We run assembly plants where people still push boxes from store to line on hand carts. We want an automated guided vehicle with powered roller conveyor racks to take this over.

1. Four roller decks: two levels, two bays each. Each carries 30 kg in 600 × 400 mm boxes up to 350 mm high, the 600 mm side along the vehicle. The lower front deck must also hold two 300 × 400 mm boxes side by side.
2. Boxes enter and leave on one long side. Our stations have roller tops at 520 and 1,127 mm, with bays at 840 mm centres. One transfer takes at most 10 s.
3. At most 2.4 m long, 1.1 m wide and 1.8 m high, everything included.
4. At most 600 kg loaded.
5. At least 45 m/min on straights, and curves of 0.8 m radius. Floors are concrete, with 2% slopes and waves of 5 mm.
6. No wires, tape or rails in the floor.
7. Travel drive, its battery and its controls can be exchanged within 10 minutes, without lifting gear and with boxes still aboard.
8. Our fitters must be able to change deck heights with hand tools when stations change.
9. 24 V batteries, at most 650 W drawn at once, and 2 h of continuous travel per charge.
10. People share the aisles: ISO 3691-4 applies, with an emergency stop within reach at both ends.
11. With flat batteries, one person can push the vehicle aside, and can free the load from the drive.
12. Dry, dusty halls, 5 to 40 °C.
13. 40 vehicles a year, built to order.

The maker will be a normal equipment builder: machining, sheet metal, tube work, welding and assembly in house, with suppliers for castings, plastics, profiles, gears, finishing and electronics.

**Design reasoning**

**A load that stays while the drive leaves**

Needs 7 and 8 shape the layout. If the drive must come out with boxes aboard, the load has to stand on its own wheels. So I build two machines: a rack on castors, and a low tug that creeps in under it from the rear and couples to it. Drive wheels built into the rack would save the coupling, but exchanging them means unbolting them under a loaded frame.

For the rack I compare welded square tube, slotted aluminium profile and clamped pipe. Welded tube can't be altered. A 40 mm profile weighs well over 1 kg a metre, while 28 × 1 mm pipe weighs 0.67 kg. Pipe wins: 74 straight lengths and two bent posts in stainless 304, held by bought steel shells with M6 screws. The two decks of a level move up or down together once their joints are loosened; the lower pair also needs new struts.

Under a box at rest, the decks' worst pipe is a cross pipe, with the box at the open edge and against the inner guide. Its near joint carries about 205 N, 189 mm from the deck's saddle: 205 × 189 / 553 mm³ = 70 MPa, against a yield of about 215. The upper decks hang on their clamps' friction, with some 400 N at the open side's middle post; the joints' slip rating has still to be checked.

**Handing over boxes**

Sloping gravity rollers can't both take and give at a fixed height, so the decks are powered. Each has nine 42 mm rollers at 96 mm pitch, which puts a 400 mm box on four of them. One 24 V motor roller sits in the middle and drives the rest through round belts. Nine motor rollers would need nine drivers for no gain: rated torque gives 2 N·m / 0.021 m = 95 N, and starting a 30 kg box takes about 40 N.

The side rails are extruded, because one section can hold the shaft groove, end-screw ports and belt hood. Four of each rail per vehicle make about 130 m of each section a year. Guide pipes leave 687 mm for a 600 mm box.

A 56 mm block on a guided 16 mm actuator rod closes the open side. It sinks 55 mm, to 4 mm below the roller tops. On the lower front deck, two 300 mm boxes can stand 87 mm apart and pass either side of such a block. That deck gets a full-width bar instead, with a guided rod near each end.

**Pulling 600 kg with a light tug**

At 600 kg, rolling at 2% takes 118 N, a 2% slope another 118 N, and 0.3 m/s² of acceleration 180 N: 416 N together. Two 150 mm wheels each have a 200 W gearmotor, 28:1 in all, giving 15 N·m rated and 30 N·m peak. That is 400 N rated and 800 N peak at the floor. Grip and the tug's nose allow less than that peak, so the drivers are held to 440 N.

Two springs, each pressed 47 mm at about 7.3 N/mm, add some 680 N to the module's own weight. The wheels then carry about 900 N and grip with 540 N at a friction of 0.6. In a 5 mm hollow they lose 73 N of load and still grip with about 496 N, or 440 N in braking, which unloads them further. The wheel pair also rocks under its yoke, so both wheels keep their share.

The tug weighs about 136 kg. With 900 N on the drive wheels, only some 430 N would remain on its castors, too little to keep its nose down as it pulls. So the coupling borrows weight. Two sprung tow pins press their shoulders up against the rack with about 820 N, and the tug is pushed down by as much.

For steering, fixed drive wheels 320 mm apart could turn the vehicle with only 540 × 0.16 = 86 N·m. I put the pair on a slewing ring 477 mm ahead of two fixed castors, where the same grip gives 540 × 0.477 = 258 N·m. The wheels turn the ring by their speed difference, so it needs no motor. It swings ±90°, and a 0.8 m curve takes 31°. All the rack's castors swivel and follow.

**Finding and holding the rack**

There are 21 mm between the tug's side and the frame pipes. Acetal guides under the rack catch 24 mm of error, and their hooks stop the tug under the receiver plate. One pin enters a round hole and the other a slot, so the two holes never fight over pitch. A single pin would let the tug yaw.

A crank with a roller, on a self-locking worm gearmotor, presses the pins down. Near mid-stroke it needs about 1,045 N × 21.7 mm = 23 N·m before friction, against 25 rated and 40 peak.

**Making forty a year**

Forty vehicles don't pay for press tools or moulds. Chassis, covers and brackets are laser cut and bent; the cabinet's body is punched, for its louvres. The chassis is welded mostly from 4.76 mm plate, which holds tapped threads directly. Pins, hubs and housings are turned, and the gears hobbed and hardened. The two gear cases need a curved, thin-walled shape that holds grease, so they are printed in nylon powder. Castors, bearings, slewing ring, actuators, scanners and most controls are bought.

**Power, leads and eyes**

Each half has its own 24 V lead pack: 60 Ah on the rack, 35 Ah in the tug. To separate the two, one lead is unplugged and the tug's pendant is lifted from its holster on the rack. Two looms run from the cabinet along the inner frame to junction boxes. The motor leads rise through the slewing ring's bore, with slack for the twist.

The tug's computer matches the view of a laser scanner on the rack to a map. Two safety scanners on the nose and one on the tail look 100 mm above the floor, and another watches both flanks. Stop buttons sit on the cabinet door, a rear post and the pendant.

**Building and servicing it**

The frame is clamped up in a jig, then gets castors, receiver, cabinet and batteries. Decks are built on a bench and slid in from the open side. In the tug, the wheel module goes in first, then the pins, then the deck plate over both. Studs hold the pin springs while that plate is off. The battery pack slides out rearwards once the tail cover and strap are removed.

With no power, an 18 mm socket reaches down between two lower rollers to a nut that lifts the braked wheels 8 mm, and between the two lower decks to a screw that draws the pins clear. After either, or once the tug has driven out, the drive no longer brakes the rack, and a 2% slope pulls as hard as plain castors resist. The two front castors, which the tug never passes, therefore have foot brakes that lock wheel and swivel, and are stepped on before the drive lets go. Their pedals reach 130 mm from the pivots, and so swing clear of the front posts at 137 mm. To hold 600 kg on that slope at a friction of 0.3, the two castors must carry 118 / 0.3 = 393 N between them; whether they always do on a wavy floor is to be tested.

**Against the brief**

- Boxes and decks: sizes met, but for one corner. Boxes leaving the lower level have 428 mm of height. In the front bays a sensor at the back corner stands nearly 9 mm inside the guide pipe's line, so a box that hugs that guide strikes it: the guide must move 9 mm inward, which leaves 678 mm.
- Stations: met, with roller tops at 520 and 1,127 mm and bays at 840 mm. The guide pipes sit off the bay's centre, so a 600 mm box on that centre has only 18 mm to the outer one; stopping that exactly is to be tested.
- Transfer: met by calculation, about 6.3 s of the 10 s: 2 × 55 / 40 = 2.8 s for the stop going down and up, and 3.5 s for 0.87 m at 0.25 m/s.
- Size: met, 2,092 mm long and 1,627 mm high. It is 964 mm wide, or about 1.0 m with castors swung outward. With pivots 772 mm apart, the brake pedals stay within 772 + 2 × 130 = 1,032 mm; the corner scanners must keep within 1.1 m too.
- Mass: budgeted at 370 kg empty, but the pieces add up to about 425 kg, so about 545 kg loaded; to be weighed.
- Speed: met, 50 m/min from 107 rpm. Curve: met, with 31° of the ring's 90°. Slope: 236 N at steady speed is within the 400 N rated, but in a hollow needs a friction of 236 / 827 = 0.29, to be tested on dusty floor. Waves: open until the drivers' torque is lowered, as below.
- Nothing in the floor: met.
- Drive exchange in 10 minutes: to be tested. Deck heights: met with a hex key on the upper level; the lower level also needs four struts cut to a new length.
- Power: to be measured. At rated load with the decks standing still, 2 × 200 W / 0.8 = 500 W for the wheels and about 120 W for the controls with the corner scanners make 620 W, and the 0.8 is assumed. Starting peaks could pass 650 W, so each driver is set to draw at most 10 A: 2 × 10 A × 26 V + 120 W = 640 W. That leaves out the contactors' coils and the converter's loss, so the limit must drop to 9 A, or 588 W before them. Even 416 N at 50 m/min takes only 433 W, or 18 A at 24 V.
- Endurance: about 2.5 h, from 60% of 840 Wh at 198 W; to be tested.
- ISO 3691-4: not met without the corner scanners; with them, to be assessed. A stop at both ends: met.
- Recovery: about 118 N to keep it rolling on the level, and 236 N up a 2% slope; to be tested. A box that stands over the lift nut must first be pushed from the closed side to its stop, as 30 kg is too much for one person to lift out. There it clears the nut's middle by 24 + 48 = 72 mm; over braked rollers the push is about 294 N × 0.3 = 88 N, also to be tested.
- Dust and temperature: to be tested.
- Forty a year: met, with no moulds and little special tooling, such as two extrusion dies.

Some weak spots stay open. Above roughly 460 N of pull the tug's nose may lift, although the wheels can grip to 540 N, so the drivers are set to at most 16.5 N·m a wheel, which gives 2 × 16.5 / 0.075 = 440 N. But a 5 mm hump adds 73 N at the wheels, and the nose may then lift at about 385 N: the setting must drop to 14 N·m, or 373 N, which still climbs the slope. The cam motor has little margin over its continuous rating, which friction may use up, and relies on strokes of only 2.5 s; its maker must confirm them. A rear or middle castor swung inward clears the tug by about 4 mm, so a tug entering off-centre may brush it; those four castors must move 17 mm outward. Narrow strips beside the vehicle stay unseen by the scanners, so turns are held to 0.3 m/s at the fastest corner. That doesn't protect someone who already stands there: two more safety scanners, at opposite corners of the rack, must watch the flanks close up. Their places have to be worked out, and they need more safety inputs and more cores in the tug's lead. And there are two packs to charge.

The model below still lacks the corner scanners, the shifted guides and castors, and the drivers' lower limits. I won't release it for building until they are in.

design.py (build123d, millimetres) builds the pieces and their assembly, and ends with product, the parts list, where each made piece names the folder of its shop programs. Its other words: bodies: what moves as one, the first standing still; joins: how the copies of a body hold; joints: a tree, each at 0 in the pose drawn; stops: copies that meet at the end of a range; couples: gears, screws, belts and cables; followers: pushed along until they touch; rolls: how it runs on the floor; springs: their two ends; cables: drawn only; order: each copy with the way it comes from, and how far; show: about six seconds of the product at work; along: threaded on before the wire is fixed; carries: the load of its use; yearly: how many are made in a year; spec: the ratings, loads, sizes and flows of such a product; drives: what moves each axis; tools: tool points with their payload. Part 1 of 5:

FILE: design.py
"""Pipe-frame guided vehicle: a rack with four powered roller decks, and the low tug that moves it."""

import math
from collections import defaultdict
from functools import partial

from build123d import *


# ---------------------------------------------------------------- sizes
# Stock sheet and plate
T16, T14, T12, T11, T10 = 1.52, 1.9, 2.66, 3.04, 3.42
PLATE, HEAVY, THICK, SLAB = 4.76, 6.35, 7.94, 12.7
CLEAR = {3: 3.4, 4: 4.5, 5: 5.5, 6: 6.6, 8: 9, 10: 11, 12: 13.5}
PITCH = {3: 0.5, 4: 0.7, 5: 0.8, 6: 1, 8: 1.25, 10: 1.5, 12: 1}  # M12 x 1 is the thread of the proximity switches
CORE = {3: 2.5, 4: 3.3, 5: 4.2, 6: 5, 8: 6.8, 10: 8.5, 12: 11}
HEAD = {3: 5.5, 4: 7, 5: 8.5, 6: 10, 8: 13, 10: 16}
ACROSS, HEX_HEAD, COARSE_12 = {8: 13, 12: 18}, {8: 5.3, 12: 7.5}, 1.75  # hexagons; the pitch of the two recovery screws
PRESS, HUB_PRESS, SLIDE = 0.08, 0.015, 0.06  # interference in acetal and in metal, play of a slide

# Pipe frame: x along the vehicle from the middle posts, y across it, z from the floor
PIPE_D, PIPE_WALL = 28, 1
PIPE_R = PIPE_D / 2
BAY, CAGE_X = 840, 1050
OUTER_Y, INNER_Y = 405, 305
BASE_Z, SILL_Z, SHELF_Z, TOP_Z = 198, 385, 628, 1400
TIERS = {"lower": 447, "upper": 1054}
BAR_Z = (SHELF_Z, 1235)
LINK_Z = (577, 1190)
CAGE_Z = (349, 428)
FOOT_Z, FRONT_FOOT_Z = 110, 67
INNER_TOP_Z, SHORT_POST_TOP_Z = 1355, 1212
STRUT_X, SILL_STRUT_X = 690, 335
DECK_PIPE_X = (105, 735)
RECEIVER_X = 100
TRAY_PIPE_X = (885, 950)
BRACE_ANGLE, BRACE_Z = 18, (89, 240)
BRACE_RISE = (CAGE_X - BAY) * math.tan(math.radians(BRACE_ANGLE))
BEND_R = 100
DOG_X, STUB_LENGTH = 482, 47

# Catalogue joint shells: a trough on the through pipe, a sunk neck for the M6 screw, a ribbed trough on the branch
SHELL_T, SHELL_GAP, SHELL_BACK = T12, 1.5, 13
SHELL_HALF, SHELL_ARM, SKEW_EXTRA = 20, 75, 8
NECK_Z, NECK_END, RAMP_ANGLE = 8, 28, 30
SHELL_SCREW, SOCKET = 21, 39
SEAT = NECK_Z + SHELL_T
SHELL_RIBS, SHELL_RIB = (46, 56, 66), (5, 0.8)
SHELL_NUT, NUT_HOLE = (11, 5), 6  # the half opposite each screw's head comes with a captive nut
LINK_HALF = (OUTER_Y - INNER_Y) / 2
LINK_HOLES = ((LINK_HALF - SHELL_SCREW, CLEAR[6]), (SHELL_SCREW - LINK_HALF, NUT_HOLE))

PIPE_LENGTH = {
    "Rear post": TOP_Z + SHELL_HALF - FOOT_Z,
    "Middle post": TOP_Z + SHELL_HALF - BASE_Z - SOCKET,
    "Front post": TOP_Z + SHELL_HALF - FRONT_FOOT_Z,
    "Inner post": INNER_TOP_Z + SHELL_HALF - BASE_Z - SOCKET,
    "Short inner post": SHORT_POST_TOP_Z - BASE_Z - SOCKET,
    "Base rail": 2 * BAY - 2 * SOCKET,
    "Inner base rail": BAY + SHELL_HALF + CAGE_X - SOCKET,
    "Bay rail": BAY - 2 * SOCKET,
    "Cage rail": CAGE_X - BAY - 2 * SOCKET,
    "Cross pipe": 2 * OUTER_Y - 2 * SOCKET,
    "Inner cross pipe": 2 * INNER_Y - 2 * SOCKET,
    "Strut": TIERS["lower"] - BASE_Z - 2 * SOCKET,
    "Sill strut": SILL_Z - BASE_Z - 2 * SOCKET,
    "Brace": round(math.hypot(CAGE_X - BAY, BRACE_RISE)) - 2 * SOCKET,
    "Stub": STUB_LENGTH,
    "Stop stay": DECK_PIPE_X[1] - DECK_PIPE_X[0] - 2 * SOCKET,
}

# Saddle: its ears stand off the plate, so that the screws squeeze the pipe
SADDLE_W, SADDLE_HOLE, SADDLE_HALF, SADDLE_GAP = 20, 27, 36, 0.6
SADDLE_SEAT = PIPE_R - SADDLE_GAP - T14

# Castors: wheel diameter and width, height, trail, top plate, hole pitch, screw
RACK_CASTOR = dict(d=150, w=34, h=BASE_Z - PIPE_R - THICK, trail=36, plate=(105, 85), holes=(80, 60), screw=8)
TUG_CASTOR = dict(d=75, w=22, h=100, trail=25, plate=(90, 70), holes=(72, 52), screw=6)
STEM_CASTOR = dict(TUG_CASTOR, h=112)
PEDAL = (105, 127, -60, 5)  # the front castors' brake: from and to, off the pivot; height from the castor's top; thickness. The front post is 137 mm off
STEM_WALL, STEM_SADDLE_Y = 2, 26  # its post stands under a plate that both tray pipes hold
CASTOR_Y, CASTOR_CLAMP_X = 386, 54
CLAMP_TOP, CLAMP_LIP, CLAMP_FOOT, CLAMP_SQUEEZE = 20, 2, 32, 0.5  # its foot meets the plate before the pipes are crushed
CASTOR_PLATE_L, CASTOR_PLATE_Y = 136, (289, 430)

# Roller decks
ROLLER_D, ROLLER_WALL, ROLLER_PITCH, ROLLERS = 42, 1.2, 96, 9
ROLLER_Y = [ROLLER_PITCH * (k - ROLLERS // 2) for k in range(ROLLERS)]
DECK_X, DECK_W = 22, 816
RAIL_W, RAIL_H, RAIL_WEB, RAIL_GROOVE = 30, 64, 8, 13
RAIL_VOID = (22, 8, 19)  # width, height, distance from the roller axis
PORT_X, PORT_Y, PORT_D, PORT_DEPTH = 18, 11, 3.3, 12
HOOD_W, HOOD_T, HOOD_LIP = 46, 4, (20, 9)
AXIS_RISE = PIPE_R + HEAVY + RAIL_H / 2
ROLLER_X = DECK_X + RAIL_W
SHAFT_D, SHAFT_L, SHAFT_TAP = 12, BAY - 2 * ROLLER_X, 16
TUBE_START, TUBE_L, MOTOR_TUBE_START = 10, 684, 4
BEAD_AT, BEAD_W, BEAD_DEPTH = 6, 4, 1  # the tube is rolled into a groove in each plug
TUBE_BORE = ROLLER_D - 2 * ROLLER_WALL
ROLLER_BEARING = (12, 24, 6)  # 6901
END_GAP, PLUG_L, SHIM = 2, 14, (18, 1.5)  # a shim at each end leaves the roller 1 mm of float
HEAD_L = SHAFT_L - END_GAP - TUBE_START - TUBE_L
HEAD_BORE, GROOVES, GROOVE_R, GROOVE_ROOT = 20, (10, 24), 3, 31
BELT_D, ARM_Y = 5, 30
BEARER_Y, BEARER_W = 216, 40
GUIDE_L, GUIDE_Y, GUIDE_POST_D, GUIDE_POST_WALL, GUIDE_POST_H = 780, 240, 20, 6, 44
GUIDE_X = (ROLLER_X - RAIL_W / 2, BAY - ROLLER_X - HOOD_W + HOOD_LIP[0] / 2)

# Box stops on the open side
STOP_Y, STOP_STROKE, STOP_SADDLE_X, STOP_TAIL_W = 32, 55, 45, 50
STOP_BLOCK = (56, 40, 25.4, 45)  # width at the top and at the foot, thickness, height
STOP_FOOT_Z, STOP_SOCKET = 79, 22
STOP_ROD_D, STOP_BORE, STOP_ROD_IN, STOP_PIN, STOP_HOLE = 16, 16.27, 20, (4, 24), 20  # the bore is a 41/64 drill
STOPPER, STOPPER_HOLES, STOPPER_GUIDE = (64, 32, 120), (44, 18), 50
GATE_L, GATE_D, GATE_Z, GATE_SCREW_X = 780, 20, 34, 16
GATE_GUIDE_X, GATE_PLATE_X, GATE_ROD_L = 350, 190, 140  # a guided rod near each end carries the bar
GATE_BUSH, GATE_FLANGE, GATE_PLAY = (24, 50), (56, 28, 6), 0.3

# Box sensors: place on a post, and aim in degrees from +x. Each deck has one beam across a box at its back bar, and one along its open edge
SENSOR = (22, 36, 44)
SENSOR_Z, MIDDLE_SENSOR_Z = (662, 1269), (680, 1284)
REAR_SENSORS = [((-BAY, -INNER_Y, SENSOR_Z[0]), 0), ((-BAY, OUTER_Y, SENSOR_Z[0]), 0), ((-BAY, INNER_Y, SENSOR_Z[1]), 13), ((-BAY, -INNER_Y, SENSOR_Z[1]), 0)]
MIDDLE_SENSORS = [((0, -OUTER_Y, z), 35) for z in MIDDLE_SENSOR_Z]
FRONT_SENSORS = [((BAY, OUTER_Y, z), 180) for z in SENSOR_Z]

# Junction boxes: place on a post, and the way they face
JUNCTION, PLUG, PLUG_PITCH, LOOM_GLAND = (42, 96, 34), (15, 40), 24, (28, 24)  # five-pole M12 plugs to IEC 61076-2-101
LOWER_BOX, UPPER_BOX, REAR_BOX = ((0, -INNER_Y, 319), -90), ((0, -INNER_Y, 985), 90), ((-BAY, -OUTER_Y, 1120), 180)

# On the far rear posts: a stop button for the rear and the open side, and the holster of the tug's pendant
STATION, STATION_AT = (70, 70, 50), ((-BAY, OUTER_Y, 1095), 180)
PENDANT, HOLSTER_AT = (76, 180, 46), ((-BAY, INNER_Y, 980), 180)
HOLSTER_H, HOLSTER_WALL, HOLSTER_PLAY, HOLSTER_SLOT = 70, 3, 1, 24
PENDANT_STOP_Y, PENDANT_STICK_Y, PENDANT_KEY_Y = 156, 116, 84

# Cabinet: its origin is the middle of the back wall's lower edge
CAB_W, CAB_H, CAB_D = 650, 760, 216
CAB_RETURN, CAB_LIP, LIP_NOTCH, GASKET_T = 22, 16, 20, 9
CAB_X, CAB_Z = BAY + PIPE_R + HEAVY, SHELF_Z + PIPE_R + HEAVY
DOOR_GAP, DOOR_D = 2, 22
DOOR_X = CAB_X + CAB_D + DOOR_GAP + DOOR_D
LOUVRE_L, LOUVRE_W, LOUVRE_H, LOUVRE_PITCH, LOUVRES = 108, 10, 5, 14.5, 9
LOUVRE_X, LOUVRE_Z = 89, 48
RADIO, RADIO_AT, RADIO_HOLES = (128, 160, 30), (70, 548), 90
LIGHT_D, LIGHT_AT, LIGHT_BASE, LIGHT_TIER = 40, (122, 215), 96, 36
HANGER_Z, HANGER_W, HANGER_L = (70, 492), 30, 690
PANEL_W, PANEL_H, PANEL_STAND, PANEL_SCREW_Y = 560, 690, 14, 200
PANEL_T = T14
PANEL_X = CAB_X + T16 + PANEL_STAND + PANEL_T
RAIL_Z, DIN_L = (1230, 1010, 800), {"Long DIN rail": 440, "Short DIN rail": 270}
DIN_RAILS = (("Long DIN rail", 0), ("Short DIN rail", -75), ("Short DIN rail", 20))  # each with its y
DIN_UNITS = {  # rail, each copy's y, size
    "Breaker": (0, (-160,), (36, 84, 72)),
    "DC converter": (0, (-100,), (56, 110, 100)),
    "Ethernet switch": (0, (-40,), (30, 100, 80)),
    "Controller": (0, (80,), (180, 100, 84)),
    "Input extension": (0, (200,), (40, 100, 84)),
    "Terminal strip": (1, (-140,), (100, 56, 52)),
    "Contactor": (1, (-60, 0), (46, 80, 86)),
    "Safety relay": (1, (40,), (23, 100, 110)),
    "Field terminal strip": (2, (20,), (208, 70, 62)),
}
DUCT, DUCT_Z, DUCT_Y, DUCT_SLOT = (36, 60), (1350, 1110, 910), 252, 20
BOARD, BOARD_HOLES, BOARD_STAND = (130, 80, 1.6), (122, 72), 10
BOARD_AT = (140, RAIL_Z[1])
SOCKET_AT = ((70, -275), (70, -215))  # loom sockets in the floor
LINK_AT, CHARGE_AT, SOCKET_HOLE = (130, -275), (130, 140), 32.5  # the tug's lead has a socket of its own
GLAND_AT = ((110, -150), (110, -100), (130, 205), (70, 205), (70, 150))  # battery plus and minus, cage scanner, rear stop button, side scanner
HINGE_Y, HINGE_Z, HINGE_D, HINGE_L = CAB_W / 2 + 6, (130, 630), 10, 36
HINGE_SCREWS, CLINCH_HOLE = ((13, 9), (13, 27)), 5.4
# On the door: y from its middle, z from the floor
BUTTON_HOLE, BUTTON_PITCH, BUTTON_Z, SWITCH_Z = 22.5, 60, 1075, (1020, 965, 910)
BUTTON_Y = [BUTTON_PITCH * (k - 2.5) for k in range(6)]
DOOR_HARNESS_Y = 250
PILOT_AT, PILOT_HOLE = (88, 1155), 8.2
FITTINGS = {  # place, bezel, window, screw pitch
    "Touch panel": ((0, 1245), (120, 102), (92, 74), (106, 88)),
    "Battery meter": ((0, 1150), (68, 36), (44, 26), (56, 0)),
    "Filter fan": ((0, 795), (120, 120), (92, 92), (106, 106)),
    "Door lock": ((-283, 1032), (24, 106), (18, 76), (0, 92)),
}
LOCK_PIVOT, LOCK_REACH, LOCK_SQUARE, LOCK_CAM_T, LOCK_RAMP = 22, 37, 7, 6, 30

# Rack batteries
BATTERY, BATTERY_X, BATTERY_Y = (164, 250, 200), 945, (-156, 94)
BATTERY_POSTS, POST_D, POST_H = ((-60, -95), (-60, 95)), 18, 16
TERMINAL_H, FUSE_L = 22, 20
TRAY_X, TRAY_W, TRAY_L, TRAY_H, MAT_T = 943.5, 171, 740, 22, 3
LINER = (2 * BATTERY[1], 15, 5)  # foam on the tray's rear flange takes up the batteries' tolerance
TRAY_Z = BASE_Z + PIPE_R + HEAVY
TRAY_BEARER_Y, TRAY_STAGGER = 150, 16
BATTERY_Z = TRAY_Z + T14 + MAT_T
TIE_X, TIE_ROD_L = sum(TRAY_PIPE_X) / 2, 235
TIE_Y = [y + side * (BATTERY[1] / 2 + 3.2) for y, side in zip(BATTERY_Y, (-1, 1))]
LIDAR_Y, HOOD_H, HOOD_BACK, HOOD_FRONT, HOOD_WIDE, HOOD_BEND = 20, 88, 53, 40, 70, 9
LIDAR_W, LIDAR_HOLES = 56, (0, 40)
SIDE_EYE_AT, SIDE_EYE_X = (DECK_PIPE_X[1], 100, TIERS["upper"]), -66  # a second such scanner hangs under the upper deck, over the boxes, and watches both flanks

# Looms, tied to the near inner frame
LOOM_D, LOOM_OFFSET, TIE_W = 20, 31, 5
LOOM_TIE_X, LOOM_TIE_Z = (-600, -470, -340), (700, 790, 880)
REAR_TIE_Z, REAR_TIE_AIM = (720, 930), 120  # up the near rear post
LINK_D, LINK_OFFSET, LINK_TIE_X = 12, 47, (240, 430, 570)  # the tug's lead lies beside the loom along the front sill
LEAD_D, LEAD_OFFSET, LEAD_TIE_Z = 4, 19.5, (770, 850, 930)  # a sensor's lead climbs the far middle post
EYE_LEAD_D, EYE_LEAD_OFFSET, EYE_LEAD_AIM = 6, 21, -60  # the cage scanner's lead runs along the cage's rail and up the far bent post
EYE_TIE_Y, EYE_TIE_Z = (230, 310), (505, 555)
BAG_AT, BAG_STRAP_W = (-235, -357, SILL_Z), 60
BAG_ROWS = ((0, 15, 15), (-45, 78, 30), (-100, 96, 32), (-148, 104, 34))

# Tug
TUG_X, TUG_HALF, TUG_R = (-300, 565), 270, 25
SKIRT_Z, BAND_Z, DECK_Z, LID_Z, LID_TOP_Z = 30, 181, 245, 283, 315
SEAM, HATCH_X, NOSE_X, LID_SEAM_X, LID_X = 1, 250, 354, 200, (-160, TUG_X[1])
STRIPE_X, STRIPE_W, STRIPE_ANGLE = -195, 68, 12
GRIP_AT, GRIP = (334, 217), (26, 34)
WALL_Y = TUG_HALF - T16
WALL_X, WALL_FLANGE = (-272, 537), 32
FLOOR_Z = 34
FLOOR_TOP, UNDER_DECK = FLOOR_Z + PLATE, DECK_Z - PLATE
FRONT_X, BULKHEAD_X = TUG_X[1] - T16, -80
NECK_INSET, NECK_H = 35, 60
NECK_RAIL_X, NECK_RAIL_L, NECK_RAIL_Z, NECK_SCREWS = 200, 600, (DECK_Z + LID_Z) / 2, (-240, 240)
COVER_SCREWS = {
    "skirt": ((-60, 55), (130, 55), (360, 55), (520, 55), (-60, 165), (520, 165)),
    "side": ((-158, 55), (-110, 215), (225, 195)),
    "hatch": ((268, 195), (303, 195)),
    "nose": ((380, 195), (520, 195)),
    "tail": ((-215, 48), (-215, 92), (-215, 215)),
}
FRONT_SCREW = (218, 55)
DECK_SCREW_X, DECK_SCREW_Y = (-240, 40, 320, 510), 248
DECK_RIB_X, DECK_RIB, DECK_RIB_END = 70, (464, 50), (100, 20)  # length and depth; length of each taper and depth at its end
LID_POST_X, LID_POST_Y = {"rear": (-110, 165), "front": (235, 495)}, 205
SCANNER_Z, SCANNER_R, SCANNER_WINDOW = (80, 232), 52, 40  # it scans at z = 100, under the feet of the bent posts
SCANNER_Y = 75  # each sees what the cage's castor hides from the other
SCANNER_HOLES, SCANNER_LEAD_Z = ((70, 200), (70, 140)), 218
TAIL_EYE_Y, TAIL_EYE_R, TAIL_EYE_Z = 155, 40, (40, 88, 126)  # it watches the tug's way out, also at z = 100
TAIL_EYE_HOLES, TAIL_EYE_LEAD_Z = ((56, 78), (56, 50)), 79
TAIL_SOCKET, TAIL_CHARGE, TAIL_SWITCH, TAIL_PENDANT = (-215, 190), (215, 190), (160, 190), (218, 135)
TUG_BATTERY, TUG_POSTS, BATTERY_PLAY = (195, 130, 165), ((-70, 0), (70, 0)), 3
PAD_L, PAD_W, PAD_GAP = 110, 46, 6  # foam pads behind, between and over the batteries take up their tolerance
PAN = (TUG_BATTERY[0] + BATTERY_PLAY + 2 * T16, 2 * TUG_BATTERY[1] + PAD_GAP + 2 * T16, 24)
TUG_BATTERY_X, TUG_BATTERY_Y, TUG_BATTERY_Z = BULKHEAD_X - T16 - TUG_BATTERY[0] / 2, (TUG_BATTERY[1] + PAD_GAP) / 2, FLOOR_TOP + T16
KERB, KERB_Y, KERB_SCREW = (120, 42, 36), PAN[1] / 2 + 0.5, 28  # length, flange, height
STRAP_X, STRAP_Z, STRAP_W = TUG_BATTERY_X - TUG_BATTERY[0] / 2 - PAD_GAP, TUG_BATTERY_Z + TUG_BATTERY[2] + PAD_GAP, 50
BATTERY_SOCKET_AT = (-250, -165)
FRONT_CASTOR, REAR_CASTOR = (470, 190), (-222, 222)

# Wheel module: two wheels on one axle, which rocks under a slewing ring on a sprung swing arm
MODULE_X, MODULE_R = 255, 200
WHEEL_D, WHEEL_W, TRACK, RIM_D, TYRE_BORE = 150, 40, 320, 110, 107
GEAR_MODULE, PINION_TEETH, GEAR_TEETH, BACKLASH = 1.5, 20, 56, 0.15
MOTOR_X = GEAR_MODULE * (PINION_TEETH + GEAR_TEETH) / 2
GEAR_Y, GEAR_W, GEAR_BORE, GEAR_PCD, GEAR_SEAT = 100, 20, 55, 66, (78, 3)  # the seat clears the pinion's tips
PINION_W, MOTOR_SHAFT_D, KEY_W = 22, 14, 5
SEAL, SEAL_GRIP, SEAL_LIP = (90, 110, 8), 0.4, 1  # lip seal to ISO 6194; its rubber rim's oversize, its lip's undersize. The gear's tips pass through it
HUB_L, HUB_SHOULDER_D, HUB_BORE, HUB_FLANGE = TRACK / 2 + WHEEL_W / 2 - GEAR_Y, SEAL[0], 41, (116, 2)
WHEEL_BEARING = (20, 47, 14)  # 6204
AXLE_D, AXLE_L, AXLE_TAP, HUB_TAP, SPACER_D = 20, TRACK + WHEEL_W - 2, 24, 15, 27
CARRIER_Y, CARRIER_HALF, CARRIER_TOP, CARRIER_BEND, CARRIER_HEEL = 86, 65, 85, 8, 24
AXLE_TUBE_L = 2 * CARRIER_Y - 0.6  # it slips between the bent legs; the axle's screws draw them onto it
MOTOR_PILOT, MOTOR_PCD = 40, 56
CASE_R, CASE_WALL, CASE_RIM, CASE_PILOT = (50, 33), 2.5, 4, SPACER_D + 0.2  # round gear and pinion; its wall, and that round the seal
CASE_LID, CASE_DEPTH = 34, 44  # from the carrier's leg: over the pinion, and in all
CASE_SCREWS, CASE_SEAT = ((52, 39), (52, -39), (-40, 50)), 5
BLOCK, BLOCK_HOLES, BLOCK_TAP = (56, 30, 20), (36, 0), 14  # the same block serves both pivots
PIVOT_D, PIVOT_SHOULDER, PIVOT_BUSH, PIVOT_GAP = 12, 10, (16, 22, 2, 8), 2.2  # bush: body, flange, its thickness, length
ROCK_Z = WHEEL_D / 2 + CARRIER_TOP - HEAVY - BLOCK[1] / 2
ROCKER_HALF, ROCKER_GAP, ROCK_STOP, CABLE_BORE = 78, 11, (42, 68), 42
RING, RING_PCD = (55, 120, 18), (65, 105)
RING_Z = WHEEL_D / 2 + CARRIER_TOP + ROCKER_GAP + HEAVY
STEER_STOP_R, STEER_PIN_D, STEER = 68, 10, 90
SWING_X, SWING_Y, SWING_FLANGE_Z, SWING_LEG_X = (155, 510), 116, 168, 415
SWING_Z, SWING_WINDOW = RING_Z + RING[2], (415, 140, 160)  # window: middle, length, width
SWING_PIVOT = (520, FLOOR_TOP + BLOCK[1] / 2)  # low, so that pulling and braking change the wheels' load by only a fifth of their force
SWING_STOP_X, SWING_STOP_Y = 172, -ROLLER_PITCH / 2  # under the gap between two rollers, where a socket reaches its nut
SWING_STOP_D, SWING_GAP, SWING_SLOT, LIFT_NUT = 22, 10.5, (28, 14), (26, 16)  # 8 mm each way at the wheels; the nut's flange and height
ENCODER_HEAD_X, ENCODER_HOLES = 48, 28
SEAT_D, SEAT_SPIGOT, SEAT_FLANGE, SEAT_FLOOR, SEAT_H = 55, 44, 4, 10, 16
SPRING_Y, SPRING_HOLE, HAT_H, HAT_HALF, HAT_SCREW, HAT_W = 66, 64, 50, 33, 48, 56
HAT_STUD_L = 70  # the hats' nuts run on until the springs are slack
WHEEL_SPRING = dict(wire=5, outer=SEAT_D, active_coils=7, free_length=132, fitted_length=DECK_Z + HAT_H - SWING_Z - HEAVY - 2 * SEAT_FLANGE)

# Tow pins: springs lift their shoulders against the rack, which so lends the tug weight; a roller on a crank presses them down
RECEIVER_Z, RECEIVER_HALF, RECEIVER_WINDOW, RECEIVER_SADDLE_Y = SILL_Z - PIPE_R - HEAVY, (130, 195), (112, 210), 80
PIN_X, PIN_Y, PIN_D, PIN_L, PIN_TAP = 35, 170, 25, 172, 18
PIN_TIP, TOW_PLAY, TOW_SLOT = (18, 14, 8, 12), 0.5, 6  # tip: diameter and length, then those of its cone, which finds a hole that is 5 mm off
PIN_STROKE, PIN_FOLLOW = 45, 8  # of the stroke, 8 mm are spare: the pins follow the rack over an uneven floor
YOKE_Z, YOKE = RECEIVER_Z - PIN_L, (20, 380, 35)
CAM_ROLLER, CAM_STUD, CRANK_W = (32, 14, 0.6), (12, 25), 30  # cam follower KR 32: diameter, width, collar; its stud
CAM_Z, CRANK_X = YOKE_Z + PIN_FOLLOW + CAM_ROLLER[0] / 2 - PIN_STROKE / 2, PIN_X - YOKE[0] / 2 - 1
HOUSING, HOUSING_Z, HOUSING_PCD = (40, 66, 6), (228, 356), 54  # body, flange, its thickness
PIN_BUSH, UPPER_BUSH_Z = (28, 30), 300
DOCK_T, DOCK_X, DOCK_W, DOCK_PLAY, DOCK_FUNNEL, DOCK_HOOK = 23, -130, 26, 1, 24, 30  # the funnel catches more than the 21 mm that the frame allows
DOCK_WASHER = (18, 6.4, 1.6)  # ISO 7093
BRACKET_X, BRACKET_Y, BRACKET_Z, BRACKET_FLANGE = -6, (-45, 85), 108, 56
BRACKET_SCREWS, CAM_MOTOR_HOLES, SWITCH_Y = ((-46, -28), (-46, 68)), 46, 62
CAM_GEARBOX, CAM_CAN = (64, 64, 56), (52, 100)
FLAG_D, FLAG_L, SWITCH_L, SWITCH_GAP = 10, 10, 56, 2  # a dowel that stands out of the yoke's side, for the switches to see
KEEPER_Y, KEEPER_L, KEEPER_HOLE, KEEPER_GAP, KEEPER_ACCESS = 90, 260, 10, 1, 22  # two studs in the floor, whose nuts hold the springs while the deck is off
RELEASE_AT, RELEASE_L, RELEASE_GAP, LUG = (5, -70), 90, 2, (30, 25)  # under the gap between the two lower decks: a screw that presses the pins down by hand
LUG_TOP = DECK_Z - RELEASE_L + PIN_STROKE - PIN_FOLLOW  # the screw's head lands with the pins fully down
WELD_NUT, ACCESS_HOLE, PLUG_DEPTH = (19, 10), 28, 2  # the lid's holes pass an 18 mm socket
PIN_SPRING = dict(wire=5, outer=SEAT_D, active_coils=9, free_length=186, fitted_length=YOKE_Z - YOKE[2] - FLOOR_TOP - 2 * SEAT_FLANGE)

# On the tug's deck plate: place, size, screw pitch
TUG_UNITS = {
    "Navigation computer": (((MODULE_X, -148),), (140, 100, 50), (156, 0)),
    "Safety controller": (((MODULE_X, 148),), (110, 90, 45), (126, 0)),
    "Motor driver": (((450, -85), (450, 85)), (80, 110, 35), (0, 126)),
    "Tug contactor": (((-115, -70), (-115, 0)), (50, 45, 50), (66, 0)),
    "Fuse holder": (((-236, -70),), (70, 40, 30), (86, 0)),
    "Branch fuse": (((-115, 62),), (30, 24, 24), (46, 0)),
    "Buzzer": (((378, -180),), (40, 40, 25), (56, 0)),
}
TUG_BOARD_AT = (80, 0)
MODULE_HOLE, CABLE_HOLE = 50, 24
DECK_HOLES = {
    "cam": (-40, -155),
    "switches": (-62, 120),
    "encoder": (345, 0),
    "right nose": (508, -SCANNER_Y),
    "left nose": (508, SCANNER_Y),
    "tail": (-190, -205),
    "tail scanner": (-128, TAIL_EYE_Y),
    "pendant": (-190, 160),
    "charge": (-190, 205),
}

X, Y, Z = Vector(1, 0, 0), Vector(0, 1, 0), Vector(0, 0, 1)
SIDES = (-1, 1)
UP = (Align.CENTER, Align.CENTER, Align.MIN)
DOWN = (Align.CENTER, Align.CENTER, Align.MAX)


# ---------------------------------------------------------------- shared features
def bent(line, t, r=None):
    """The section of sheet t thick along a middle line, with inner radius r at each corner."""
    r, points = r or t, [Vector(*p) for p in line]
    ways = [(b - a).normalized() for a, b in zip(points, points[1:])]
    pairs = list(zip([ways[0], *ways], [*ways, ways[-1]]))
    skins = [[p + Z.cross(u + v) * (side * t / 2 / (1 + u.dot(v))) for p, (u, v) in zip(points, pairs)] for side in SIDES]
    with BuildSketch() as section:
        Polygon(*skins[0], *reversed(skins[1]), align=None)
        for side, skin in zip(SIDES, skins):
            for corner, (u, v) in list(zip(skin, pairs))[1:-1]:
                fillet(section.vertices().sort_by_distance(corner)[0], r if side * u.cross(v).Z > 0 else r + t)
    return section.sketch


def grid(pitch):
    """Two or four places about the origin."""
    return sorted({(i * pitch[0] / 2, j * pitch[1] / 2) for i in SIDES for j in SIDES})


def circle(d, count, start=0):
    """Places on a pitch circle."""
    return [(d / 2 * math.cos(a), d / 2 * math.sin(a)) for a in (math.radians(start + 360 * k / count) for k in range(count))]


def sleeve(outer, bore, length):
    with BuildPart() as part:
        with BuildSketch():
            Circle(outer / 2)
            Circle(bore / 2, mode=Mode.SUBTRACT)
        extrude(amount=length)
    return part.part


def turned(*profile):
    """A round body about Z from its half section, given as (diameter, z)."""
    with BuildPart() as part:
        with BuildSketch(Plane.XZ):
            Polygon(*[(d / 2, z) for d, z in profile], align=None)
        revolve(axis=Axis.Z)
    return part.part


def blind_thread(d, depth):
    """Half section of a tapped hole, from the drill's point to its mouth on z = 0."""
    drilled = depth + 3 * PITCH[d]
    return [(0, drilled + 0.3 * CORE[d]), (CORE[d], drilled), (CORE[d], depth), (d, depth), (d, 0)]


def tapped_rod(d, length, thread, depth):
    """Round bar with a tapped hole in each end."""
    hole = blind_thread(thread, depth)
    return turned(*hole, (d, 0), (d, length), *[(a, length - z) for a, z in reversed(hole)])


# ---------------------------------------------------------------- pipe frame
def pipe(name):
    return sleeve(PIPE_D, PIPE_D - 2 * PIPE_WALL, PIPE_LENGTH[name])


def make_rear_post():
    return pipe("Rear post")


def make_middle_post():
    return pipe("Middle post")


def make_front_post():
    return pipe("Front post")


def make_inner_post():
    return pipe("Inner post")


def make_short_inner_post():
    return pipe("Short inner post")


def make_base_rail():
    return pipe("Base rail")


def make_inner_base_rail():
    return pipe("Inner base rail")


def make_bay_rail():
    return pipe("Bay rail")


def make_cage_rail():
    return pipe("Cage rail")


def make_cross_pipe():
    return pipe("Cross pipe")


def make_inner_cross_pipe():
    return pipe("Inner cross pipe")


def make_strut():
    return pipe("Strut")


def make_sill_strut():
    return pipe("Sill strut")


def make_brace():
    return pipe("Brace")


def make_stub():
    return pipe("Stub")


def make_stop_stay():
    return pipe("Stop stay")


def make_bent_post():
    rise, reach = TOP_Z - FOOT_Z, CAGE_X - BAY - SOCKET
    with BuildPart() as part:
        with BuildLine(Plane.XZ) as path:
            FilletPolyline((0, 0), (0, rise), (-reach, rise), radius=BEND_R)
        with BuildSketch():
            Circle(PIPE_R)
            Circle(PIPE_R - PIPE_WALL, mode=Mode.SUBTRACT)
        sweep(path=path.line)
    return part.part


def arm_form(skin, over):
    """Round a branch along X: the pipe grown by skin, sunk to a flat neck that ramps up to the crown."""
    start, low = NECK_END - skin * math.tan(math.radians(RAMP_ANGLE / 2)), NECK_Z + skin
    with BuildPart() as form:
        with BuildSketch(Plane.YZ):
            Circle(PIPE_R + skin)
        extrude(amount=SHELL_ARM + over)
        for x in SHELL_RIBS if skin else ():
            with BuildSketch(Plane.YZ.offset(x)):
                Circle(PIPE_R + skin + SHELL_RIB[1])
            extrude(amount=SHELL_RIB[0])
        with BuildSketch(Plane.XZ):
            Polygon((0, low), (start, low), (start + PIPE_R / math.tan(math.radians(RAMP_ANGLE)), low + PIPE_R), (0, low + PIPE_R), align=None)
        extrude(amount=PIPE_D, both=True, mode=Mode.SUBTRACT)
    return form.part


def shell_form(skin, over=0, lean=0, fold=0):
    """A through pipe along Y with one branch, which leans toward Y or is folded down about it."""
    with BuildPart() as form:
        with BuildSketch(Plane.XZ.offset(-math.copysign(SKEW_EXTRA / 2, lean) if lean else 0)):
            Circle(PIPE_R + skin)
            if fold > 0:
                Rectangle(PIPE_D + 2 * skin, PIPE_D + over, align=(Align.CENTER, Align.MAX))
        extrude(amount=SHELL_HALF + over + (SKEW_EXTRA / 2 if lean else 0), both=True)
        add(arm_form(skin, over), rotation=(0, fold, lean))
    return form.part


def link_form(skin, over=0):
    """Two parallel pipes along Y, with a sunk neck between them."""
    with BuildPart() as form:
        with BuildSketch(Plane.YZ):
            Circle(PIPE_R + skin)
        extrude(amount=LINK_HALF, both=True)
        split(bisect_by=Plane.XY.offset(NECK_Z + skin), keep=Keep.BOTTOM)
        with BuildSketch(Plane.XZ):
            with Locations((-LINK_HALF, 0), (LINK_HALF, 0)):
                Circle(PIPE_R + skin)
        extrude(amount=SHELL_HALF + over, both=True)
    return form.part


def pierced(shell, holes):
    """holes gives the seat and diameter of each; a nut hole has its nut over it."""
    with BuildPart() as part:
        add(shell)
        for seat, hole in holes:
            with Locations(seat):
                if hole == NUT_HOLE:
                    Cylinder(SHELL_NUT[0] / 2, SHELL_NUT[1], align=UP)
                Cylinder(hole / 2, 2 * SHELL_NUT[1], mode=Mode.SUBTRACT)
    return part.part


def screw_seat(lean=0):
    return Rot(0, 0, lean) * Pos(SHELL_SCREW, 0, SEAT)


def single_shell(hole, lean=0):
    with BuildPart() as part:
        add(shell_form(SHELL_T, lean=lean))
        add(shell_form(0, 1, lean), mode=Mode.SUBTRACT)
        split(bisect_by=Plane.XY.offset(SHELL_GAP))
        split(bisect_by=Plane.YZ.offset(-SHELL_BACK))
    return pierced(part.part, [(screw_seat(lean), hole)])


def screw_seats(fold):
    return [Rot(0, 0, turn) * Rot(0, fold, 0) * screw_seat() for turn in (0, 180)]


def double_shell(holes, fold=0):
    with BuildPart() as part:
        add(shell_form(SHELL_T, fold=fold))
        add(shell_form(0, 1, fold=fold), mode=Mode.SUBTRACT)
        split(bisect_by=Plane(Rot(0, fold, 0)).offset(SHELL_GAP))
        split(bisect_by=Plane.YZ)
        mirror(about=Plane.YZ)
    return pierced(part.part, zip(screw_seats(fold), holes))


def make_tee_shell():
    return single_shell(CLEAR[6])


def make_tee_nut_shell():
    return single_shell(NUT_HOLE)


def make_skew_shell():
    return single_shell(CLEAR[6], BRACE_ANGLE)


def make_skew_nut_shell():
    return single_shell(NUT_HOLE, -BRACE_ANGLE)


def make_cross_shell():
    return double_shell((CLEAR[6], NUT_HOLE))


def make_outer_corner_shell():
    return double_shell((CLEAR[6], CLEAR[6]), 45)


def make_inner_corner_shell():
    return double_shell((NUT_HOLE, NUT_HOLE), -45)


def make_link_shell():
    with BuildPart() as part:
        add(link_form(SHELL_T))
        add(link_form(0, 1), mode=Mode.SUBTRACT)
        Box(2 * (LINK_HALF + SHELL_BACK), 4 * SHELL_HALF, 2 * PIPE_D, mode=Mode.INTERSECT)
        split(bisect_by=Plane.XY.offset(SHELL_GAP))
    return pierced(part.part, [(Pos(x, 0, SEAT), hole) for x, hole in LINK_HOLES])


def make_castor_clamp():
    """A solid bridge over two pipes along Z; its own y is the height."""
    end, foot = LINK_HALF + PIPE_R + 5, CLAMP_SQUEEZE - PIPE_R
    half = [(CLAMP_FOOT / 2, foot), (LINK_HALF - PIPE_R - 4, CLAMP_LIP), (end, CLAMP_LIP), (end, CLAMP_TOP / 2), (LINK_HALF + 6, CLAMP_TOP)]
    with BuildPart() as part:
        with BuildSketch():
            Polygon(*half, *[(-x, y) for x, y in reversed(half)], align=None)
            with Locations(*grid((2 * LINK_HALF, 0))):
                Circle(PIPE_R, mode=Mode.SUBTRACT)
        extrude(amount=SLAB / 2, both=True)
        with Locations(Plane.XZ):
            Hole(CLEAR[6] / 2)
    return part.part


def make_saddle():
    """Over a pipe along Y, toward a plate at z = -PIPE_R."""
    leg, ear = PIPE_R + T14 / 2, -SADDLE_SEAT - T14 / 2
    with BuildPart() as part:
        with BuildSketch(Plane.XZ):
            Circle(PIPE_R + T14)
            Circle(PIPE_R, mode=Mode.SUBTRACT)
            split(bisect_by=Plane.ZX)
            for side in SIDES:
                add(bent([(side * leg, 0), (side * leg, ear), (side * SADDLE_HALF, ear)], T14))
        extrude(amount=SADDLE_W / 2, both=True)
        with Locations(*grid((2 * SADDLE_HOLE, 0))):
            Hole(CLEAR[6] / 2)
    return part.part


def flat(length, width, t, holes, corner=4):
    """A rectangular plate on z = 0; holes gives the places for each diameter."""
    with BuildPart() as part:
        with BuildSketch():
            RectangleRounded(length, width, corner)
            for d, places in holes.items():
                with Locations(*places):
                    Circle(d / 2, mode=Mode.SUBTRACT)
        extrude(amount=t)
    return part.part


def ears(*saddles):
    """The screw holes of saddles that lie over pipes along Y."""
    return [(x + side * SADDLE_HOLE, y) for x, y in saddles for side in SIDES]


def make_castor_plate():
    middle = sum(CASTOR_PLATE_Y) / 2
    clamps = [(side * CASTOR_CLAMP_X, OUTER_Y - LINK_HALF - middle) for side in SIDES]
    castor = [(x, y + CASTOR_Y - middle) for x, y in grid(RACK_CASTOR["holes"])]
    return flat(CASTOR_PLATE_L, CASTOR_PLATE_Y[1] - CASTOR_PLATE_Y[0], THICK, {6: clamps, 8: castor})


def stem_saddles():
    """Two on the rear tray pipe and one on the front one, from the middle between the pipes."""
    half = (TRAY_PIPE_X[1] - TRAY_PIPE_X[0]) / 2
    return [*both_sides(-half, STEM_SADDLE_Y), (half, 0)]


def make_stem_plate():
    span = TRAY_PIPE_X[1] - TRAY_PIPE_X[0]
    return flat(span + 2 * SADDLE_HALF, 2 * STEM_SADDLE_Y + SADDLE_W + 4, HEAVY, {6: ears(*stem_saddles()), 12: [(-span / 2, 0)]})


def stem_post_length():
    return BASE_Z - PIPE_R - HEAVY - STEM_CASTOR["h"]


def make_stem_post():
    return sleeve(PIPE_D, PIPE_D - 2 * STEM_WALL, stem_post_length())


def receiver_saddles():
    return grid((2 * RECEIVER_X, 2 * RECEIVER_SADDLE_Y))


def dock_face():
    """The y along which a docked pin housing runs."""
    return PIN_Y - HOUSING[0] / 2 - DOCK_PLAY


def dock_screws():
    inside = dock_face() - DOCK_W / 2
    return [(DOCK_X + 25, inside - DOCK_FUNNEL + 4), (0, inside - 1), (PIN_X + HOUSING[0] / 2 + DOCK_HOOK / 2, PIN_Y - 20)]


def make_receiver_plate():
    """One plate fixes the pins' pitch: a round hole locates the tug, and a slot takes up what is left"""
    end, hole = RECEIVER_X + SADDLE_HALF, PIN_TIP[0] + TOW_PLAY
    half = [(-end, RECEIVER_HALF[0]), (0, RECEIVER_HALF[1]), (end - SADDLE_HALF / 2, RECEIVER_HALF[1]), (end, RECEIVER_HALF[0])]
    with BuildPart() as part:
        with BuildSketch() as outline:
            Polygon(*[(x, -y) for x, y in half], *reversed(half), align=None)
            fillet(outline.vertices(), 6)
            RectangleRounded(*RECEIVER_WINDOW, 12, mode=Mode.SUBTRACT)
            with Locations((PIN_X, -PIN_Y)):
                Circle(hole / 2, mode=Mode.SUBTRACT)
            with Locations((PIN_X, PIN_Y)):
                SlotOverall(hole + TOW_SLOT, hole, rotation=90, mode=Mode.SUBTRACT)
        extrude(amount=HEAVY)
        with Locations(*ears(*receiver_saddles()), *[spot for x, y in dock_screws() for spot in both_sides(x, y)]):
            Hole(3)
    return part.part


def make_dock_guide():
    """A ramp that leads a pin housing in, and a hook that stops it under its hole. Turned over, it fits the other side"""
    face, stop, r = dock_face(), PIN_X + HOUSING[0] / 2 + DOCK_PLAY, HOUSING[0] / 2 + DOCK_PLAY
    ramp = [(DOCK_X, face - DOCK_FUNNEL), (PIN_X - 2 * r + 10, face)]
    hook = [(stop, face), (stop, PIN_Y + 12), (stop + DOCK_HOOK, PIN_Y + 12), (stop + DOCK_HOOK, face - DOCK_W)]
    with BuildPart() as part:
        with BuildSketch() as outline:
            Polygon(*[(x, y - DOCK_W) for x, y in ramp], *reversed(hook), *reversed(ramp), align=None)
            for corner, radius in [(hook[0], r), ((ramp[1][0], face - DOCK_W), 100), (ramp[1], 100), *[(spot, 5) for spot in (ramp[0], *hook[1:])]]:
                fillet(outline.vertices().sort_by_distance(Vector(corner))[0], radius)
        extrude(amount=DOCK_T)
        with Locations(*dock_screws()):
            Hole(CLEAR[6] / 2)
    return part.part


# ---------------------------------------------------------------- roller decks
def rail_section(hood):
    """An extrusion with its inner face at x = 0: a groove for the shaft screws, two screw ports, two voids."""
    with BuildSketch() as section:
        Rectangle(RAIL_W, RAIL_H, align=(Align.MIN, Align.CENTER))
        if hood:
            with Locations((-HOOD_W, RAIL_H / 2)):
                Rectangle(HOOD_W, HOOD_T, align=(Align.MIN, Align.MAX))
                Rectangle(*HOOD_LIP, align=(Align.MIN, Align.MAX))
        with Locations((RAIL_WEB, 0)):
            Rectangle(RAIL_W, RAIL_GROOVE, align=(Align.MIN, Align.CENTER), mode=Mode.SUBTRACT)
        fillet(section.vertices(), 0.8)
        with Locations(*[(RAIL_W / 2, side * RAIL_VOID[2]) for side in SIDES]):
            RectangleRounded(*RAIL_VOID[:2], 2, mode=Mode.SUBTRACT)
        with Locations(*[(PORT_X, side * PORT_Y) for side in SIDES]):
            Circle(PORT_D / 2, mode=Mode.SUBTRACT)
    return section.sketch


def rail_holes(hood):
    """Holes of a side rail: mouth, way in, diameter, depth, and whether it is tapped."""
    wall = RAIL_H / 2 - RAIL_VOID[2] - RAIL_VOID[1] / 2
    shafts = [((0, 0, z), X, CLEAR[6], RAIL_WEB, False) for z in ROLLER_Y + ([] if hood else [-ARM_Y])]
    guides = [((HOOD_LIP[0] / 2 - HOOD_W if hood else RAIL_W / 2, RAIL_H / 2, side * GUIDE_Y), -Y, 6, wall, True) for side in SIDES]
    bearers = [((RAIL_W / 2, -RAIL_H / 2, side * BEARER_Y), Y, 6, wall, True) for side in SIDES]
    ports = [((PORT_X, side * PORT_Y, end * DECK_W / 2), -Z * end, 4, PORT_DEPTH, True) for side in SIDES for end in SIDES]
    return shafts + guides + bearers + ports


def side_rail(hood):
    with BuildPart() as part:
        extrude(rail_section(hood), amount=DECK_W / 2, both=True)
        for mouth, way, d, depth, _ in rail_holes(hood):
            with Locations(Plane(mouth, z_dir=-way)):
                Hole(d / 2, depth=depth)
    return part.part


def make_narrow_rail():
    return side_rail(False)


def make_hooded_rail():
    return side_rail(True)


def end_plate(hood):
    width = RAIL_W + hood
    return flat(width, RAIL_H, T14, {CLEAR[4]: [(PORT_X - RAIL_W + width / 2, side * PORT_Y) for side in SIDES]}, 3)


def make_narrow_end_plate():
    return end_plate(0)


def make_wide_end_plate():
    return end_plate(HOOD_W)


def make_deck_bearer():
    length = BAY - 2 * DECK_X
    return flat(length, BEARER_W, HEAVY, {CLEAR[6]: grid((length - RAIL_W, 0)), 6: ears(*[(x - BAY / 2, 0) for x in DECK_PIPE_X])})


def make_roller_tube():
    """As set: a bead is rolled in over each plug's groove."""
    bead = [(0, -BEAD_W / 2), (2 * BEAD_DEPTH, BEAD_DEPTH - BEAD_W / 2), (2 * BEAD_DEPTH, BEAD_W / 2 - BEAD_DEPTH), (0, BEAD_W / 2)]
    wall = [(0, 0), *[(dent, middle + z) for middle in (BEAD_AT, TUBE_L - BEAD_AT) for dent, z in bead], (0, TUBE_L)]
    return turned(*[(ROLLER_D - dent, z) for dent, z in wall], *[(TUBE_BORE - dent, z) for dent, z in reversed(wall)])


def make_roller_shaft():
    return tapped_rod(SHAFT_D, SHAFT_L, 6, SHAFT_TAP)


def roller_end(length):
    """A knurled and grooved plug for the tube below z = 0, and a collar with the bearing's seat above it."""
    plug, seat, floor = TUBE_BORE + PRESS, ROLLER_BEARING[1] - PRESS, length - ROLLER_BEARING[2]
    root, low, high = plug - 2 * BEAD_DEPTH, -BEAD_AT - BEAD_W / 2, BEAD_W / 2 - BEAD_AT
    outside = [(plug - 1.6, -PLUG_L), (plug, 0.8 - PLUG_L), (plug, low), (root, low), (root, high), (plug, high), (plug, 0), (ROLLER_D, 0), (ROLLER_D, length)]
    return turned((HEAD_BORE, -PLUG_L), *outside, (seat + 1, length), (seat, length - 0.5), (seat, floor), (HEAD_BORE, floor))


def make_bearing_housing():
    return roller_end(TUBE_START - END_GAP)


def make_belt_head():
    with BuildPart() as part:
        add(roller_end(HEAD_L))
        add(belt_grooves(0), mode=Mode.SUBTRACT)
    return part.part


def belt_grooves(start):
    with BuildPart() as grooves:
        with BuildSketch(Plane.XZ):
            with Locations(*[(ROLLER_D / 2, start + z) for z in GROOVES]):
                SlotOverall(ROLLER_D - GROOVE_ROOT, 2 * GROOVE_R)
        revolve(axis=Axis.Z)
    return grooves.part


def make_motor_roller():
    with BuildPart() as part:
        end = SHAFT_L - END_GAP
        add(turned((SHAFT_D + 0.1, MOTOR_TUBE_START), (ROLLER_D, MOTOR_TUBE_START), (ROLLER_D, end), (SHAFT_D + 0.1, end), (SHAFT_D + 0.1, TUBE_L), (TUBE_BORE, TUBE_L), (TUBE_BORE, 20), (SHAFT_D + 0.1, 20)))
        add(belt_grooves(TUBE_START + TUBE_L), mode=Mode.SUBTRACT)
    return part.part


def make_roller_motor():
    """Shaft, gearmotor and torque arm of the motor roller"""
    with BuildPart() as part:
        add(make_roller_shaft())
        with Locations((0, 0, 20.2)):
            Cylinder(19, 260, align=UP)
        with BuildSketch():
            SlotCenterPoint((ARM_Y / 2, 0), (0, 0), 16)
        extrude(amount=3)
        with Locations((ARM_Y, 0)):
            Cylinder(8, SHAFT_TAP + 2, align=UP)
        with Locations((0, 0), (ARM_Y, 0)):
            Hole(3, depth=SHAFT_TAP)
    return part.part

def make_belt():
    r = (GROOVE_ROOT + BELT_D) / 2
    with BuildPart() as part:
        with BuildLine() as path:
            Line((0, -r), (ROLLER_PITCH, -r))
            CenterArc((ROLLER_PITCH, 0), r, -90, 180)
            Line((ROLLER_PITCH, r), (0, r))
            CenterArc((0, 0), r, 90, 180)
        with BuildSketch(Plane.YZ):
            with Locations((-r, 0)):
                Circle(BELT_D / 2)
        sweep(path=path.line)
    return part.part


def head_seat(d, screw):
    """From the outside of a tube to the head of a screw that bears inside it."""
    return d / 2 - math.sqrt((d / 2 - PIPE_WALL) ** 2 - (HEAD[screw] / 2) ** 2)


def drilled_tube(d, length, places, screw):
    """The screws' heads pass through the wall on +X, and clamp the other."""
    with BuildPart() as part:
        with Locations((0, 0, -length / 2)):
            add(sleeve(d, d - 2 * PIPE_WALL, length))
        with Locations(*[Plane.YZ.shift_origin((0, 0, z)) for z in places]):
            Hole(CLEAR[screw] / 2)
            Cylinder((HEAD[screw] + 1) / 2, d, align=UP, mode=Mode.SUBTRACT)
    return part.part


def make_guide_pipe():
    return drilled_tube(PIPE_D, GUIDE_L, (-GUIDE_Y, GUIDE_Y), 6)


def make_guide_post():
    return sleeve(GUIDE_POST_D, GUIDE_POST_D - 2 * GUIDE_POST_WALL, GUIDE_POST_H)


def stop_saddles():
    """Two on the outer rail and one on the stay, from the rail's axis."""
    return [*grid((2 * STOP_SADDLE_X, 0)), (0, INNER_Y - OUTER_Y)]


def stop_plate(reach):
    """Its tail is held on a second pipe, so that a box can't tip it. Its head may reach along the rail, outside the rail's joints."""
    head, back, tail, half_w = STOP_SADDLE_X + SADDLE_W / 2 + 3, -SADDLE_HALF, INNER_Y - OUTER_Y - SADDLE_HALF, STOPPER[1] / 2 + 3
    half = [(STOP_TAIL_W / 4, tail), (STOP_TAIL_W / 2 + 5, back), (head, back), (head, STOP_Y + half_w)]
    tip = reach + STOPPER[0] / 2
    arm = [(head, STOP_Y - half_w), (tip, STOP_Y - half_w), (tip, STOP_Y + half_w)] if reach else half[-1:]
    with BuildPart() as part:
        with BuildSketch() as outline:
            Polygon(*half[:-1], *arm, *[(-x, y) for x, y in reversed(half)], align=None)
            fillet(outline.vertices(), 6)
        extrude(amount=HEAVY)
        with Locations(*[(x, y + side * SADDLE_HOLE) for x, y in stop_saddles() for side in SIDES]):
            Hole(3)
        with Locations((reach, STOP_Y)):
            Hole(STOP_HOLE / 2)
            with Locations(*grid(STOPPER_HOLES)):
                Hole(CLEAR[5] / 2)
    return part.part


def make_stop_plate():
    return stop_plate(0)


def make_gate_plate():
    """Turned over, it fits the bar's other end"""
    return stop_plate(GATE_GUIDE_X - GATE_PLATE_X)


def stop_block(gate):
    top, foot, t, h = STOP_BLOCK
    with BuildPart() as part:
        with BuildSketch() as outline:
            Polygon((-foot / 2, 0), (foot / 2, 0), (top / 2, h / 2), (top / 2, h), (-top / 2, h), (-top / 2, h / 2), align=None)
            fillet(outline.vertices(), 3)
            if gate:
                with Locations(*[(side * GATE_SCREW_X, GATE_Z) for side in SIDES]):
                    Circle(2.5, mode=Mode.SUBTRACT)
        extrude(amount=t)
        with Locations(Plane((0, 0, t / 2), z_dir=Y)):
            Cylinder(STOP_BORE / 2, STOP_SOCKET, align=UP, mode=Mode.SUBTRACT)
        with Locations((0, STOP_ROD_IN / 2)):
            Hole(STOP_PIN[0] / 2)
    return part.part


def make_stop_block():
    return stop_block(False)


def make_gate_block():
    return stop_block(True)


def gate_screws():
    return [x + side * GATE_SCREW_X for x in (-GATE_GUIDE_X, 0, GATE_GUIDE_X) for side in SIDES]


def make_gate_bar():
    return drilled_tube(GATE_D, GATE_L, gate_screws(), 5)


def pinned_rod(length):
    """It hangs from a block whose foot is on z = 0."""
    with BuildPart() as part:
        with Locations((0, 0, STOP_ROD_IN)):
            Cylinder(STOP_ROD_D / 2, length, align=DOWN)
        with Locations(Plane((0, 0, STOP_ROD_IN / 2), z_dir=Y)):
            Hole(STOP_PIN[0] / 2)
    return part.part


def make_gate_rod():
    return pinned_rod(GATE_ROD_L)


def make_gate_bush():
    """It hangs under the plate, on the same four screws as a stop's actuator"""
    with BuildPart() as part:
        with BuildSketch():
            RectangleRounded(*GATE_FLANGE[:2], 4)
        extrude(amount=-GATE_FLANGE[2])
        Cylinder(GATE_BUSH[0] / 2, GATE_BUSH[1], align=DOWN)
        Hole((STOP_ROD_D + GATE_PLAY) / 2)
        with Locations(*grid(STOPPER_HOLES)):
            Hole(2.5)
    return part.part


def make_stop_actuator():
    """A stopper whose rod runs in a long guide, and is made for side loads"""
    with BuildPart() as part:
        with BuildSketch():
            RectangleRounded(*STOPPER[:2], 4)
        extrude(amount=-STOPPER[2])
        with Locations((0, 0, -STOPPER_GUIDE)):
            Box(20.1, 20.1, STOP_STROKE + 8, align=DOWN, mode=Mode.SUBTRACT)
        Hole(STOP_ROD_D / 2 + 0.05, depth=STOPPER_GUIDE + 1)
        with Locations(*grid(STOPPER_HOLES)):
            Hole(2.5, depth=10)
    return part.part


def make_stop_rod():
    foot = STOP_FOOT_Z - PIPE_R
    with BuildPart() as part:
        with Locations((0, 0, foot)):
            add(pinned_rod(foot + STOP_ROD_IN + STOPPER_GUIDE))
        with Locations((0, 0, -STOPPER_GUIDE)):
            Box(20, 20, 8, align=DOWN)
    return part.part


# ---------------------------------------------------------------- battery bay
def make_battery_tray():
    x, z = (TRAY_W - T14) / 2, T14 / 2
    with BuildPart() as part:
        with BuildSketch(Plane.XZ):
            add(bent([(-x, TRAY_H), (-x, z), (x, z), (x, TRAY_H)], T14))
        extrude(amount=TRAY_L / 2, both=True)
        with Locations(*[(TIE_X - TRAY_X, y) for y in TIE_Y]):
            Hole(CLEAR[6] / 2)
    return part.part


def make_edge_trim():
    """Over the tray's front edge, which is on the origin."""
    with BuildPart() as part:
        with BuildSketch(Plane.XZ):
            with Locations((1.3, -4)):
                RectangleRounded(5, 16, 0.2)
            Rectangle(T14, 12, align=(Align.CENTER, Align.MAX), mode=Mode.SUBTRACT)
        extrude(amount=TRAY_L / 2, both=True)
    return part.part


def make_tray_liner():
    return flat(*LINER, {})


def tray_saddles():
    return [(x - sum(TRAY_PIPE_X) / 2, side * TRAY_STAGGER) for x, side in zip(TRAY_PIPE_X, SIDES)]


def make_tray_bearer():
    return flat(TRAY_PIPE_X[1] - TRAY_PIPE_X[0] + 2 * SADDLE_HALF, 2 * TRAY_STAGGER + 28, HEAVY, {6: ears(*tray_saddles())})


def make_battery_mat():
    return flat(BATTERY[0] - 8, 2 * BATTERY[1] - 8, MAT_T, {})


def make_battery_bar():
    return flat(25, TIE_Y[1] - TIE_Y[0] + 24, PLATE, {CLEAR[6]: grid((0, TIE_Y[1] - TIE_Y[0]))})


def battery(size, posts):
    with BuildPart() as part:
        with BuildSketch():
            RectangleRounded(size[0] - 1, size[1] - 1, 7.5)
        extrude(amount=size[2] - 24)
        with BuildSketch(Plane.XY.offset(size[2] - 24)):
            RectangleRounded(*size[:2], 8)
        extrude(amount=24)
        fillet(part.edges().group_by(Axis.Z)[-1], 4)
        fillet(part.edges().group_by(Axis.Z)[0], 2)
        with Locations((0, 0, 36)):
            with GridLocations(size[0] - 1, size[1] / 3.3, 2, 3):
                Box(4, size[1] / 4, size[2] - 66, align=UP, mode=Mode.SUBTRACT)
        with Locations(*[(x, y, size[2]) for x, y in posts]):
            Cylinder(POST_D / 2, POST_H, align=UP)
    return part.part


def make_rack_battery():
    return battery(BATTERY, BATTERY_POSTS)


def make_scanner_hood():
    back, z = HEAVY / 2 - HOOD_BACK, HEAVY / 2
    with BuildPart() as part:
        with BuildSketch(Plane.XZ):
            add(bent([(HOOD_FRONT, z), (back, z), (back, HOOD_H - z), (HOOD_FRONT, HOOD_H - z)], HEAVY, HOOD_BEND))
        extrude(amount=HOOD_WIDE / 2, both=True)
        with Locations(*ears((0, 0))):
            Hole(3, depth=HEAVY)
        with Locations(*[(x, y, HOOD_H) for x, y in grid(LIDAR_HOLES)]):
            Hole(CLEAR[4] / 2, depth=HEAVY)
    return part.part


def make_scanner_plate():
    """Under a deck's pipe, which is on the origin"""
    length = SADDLE_HALF - SIDE_EYE_X + LIDAR_W / 2
    with BuildPart() as part:
        with BuildSketch():
            with Locations((SADDLE_HALF - length / 2, 0)):
                RectangleRounded(length, LIDAR_W, 4)
        extrude(amount=HEAVY)
        with Locations(*ears((0, 0))):
            Hole(3)
        with Locations(*[(SIDE_EYE_X + x, y) for x, y in grid(LIDAR_HOLES)]):
            Hole(CLEAR[4] / 2)
    return part.part


def make_battery_terminal():
    """An insulated clamp for a battery's post."""
    return turned((POST_D, 0), (28, 0), (28, TERMINAL_H - 3), (22, TERMINAL_H), (0, TERMINAL_H), (0, POST_H), (POST_D, POST_H))


def make_battery_fuse():
    with BuildPart() as part:
        add(make_battery_terminal())
        with Locations((POST_D / 2 + 1, 0, TERMINAL_H)):
            Box(FUSE_L, 20, 14, align=(Align.MIN, Align.CENTER, Align.MAX))
    return part.part


def make_laser_scanner():
    with BuildPart() as part:
        with BuildSketch():
            RectangleRounded(LIDAR_W, LIDAR_W, 8)
        extrude(amount=-36)
        add(turned((0, -36), (54, -36), (44, -72), (0, -72)))
        with Locations(*grid(LIDAR_HOLES)):
            Hole(2, depth=8)
    return part.part
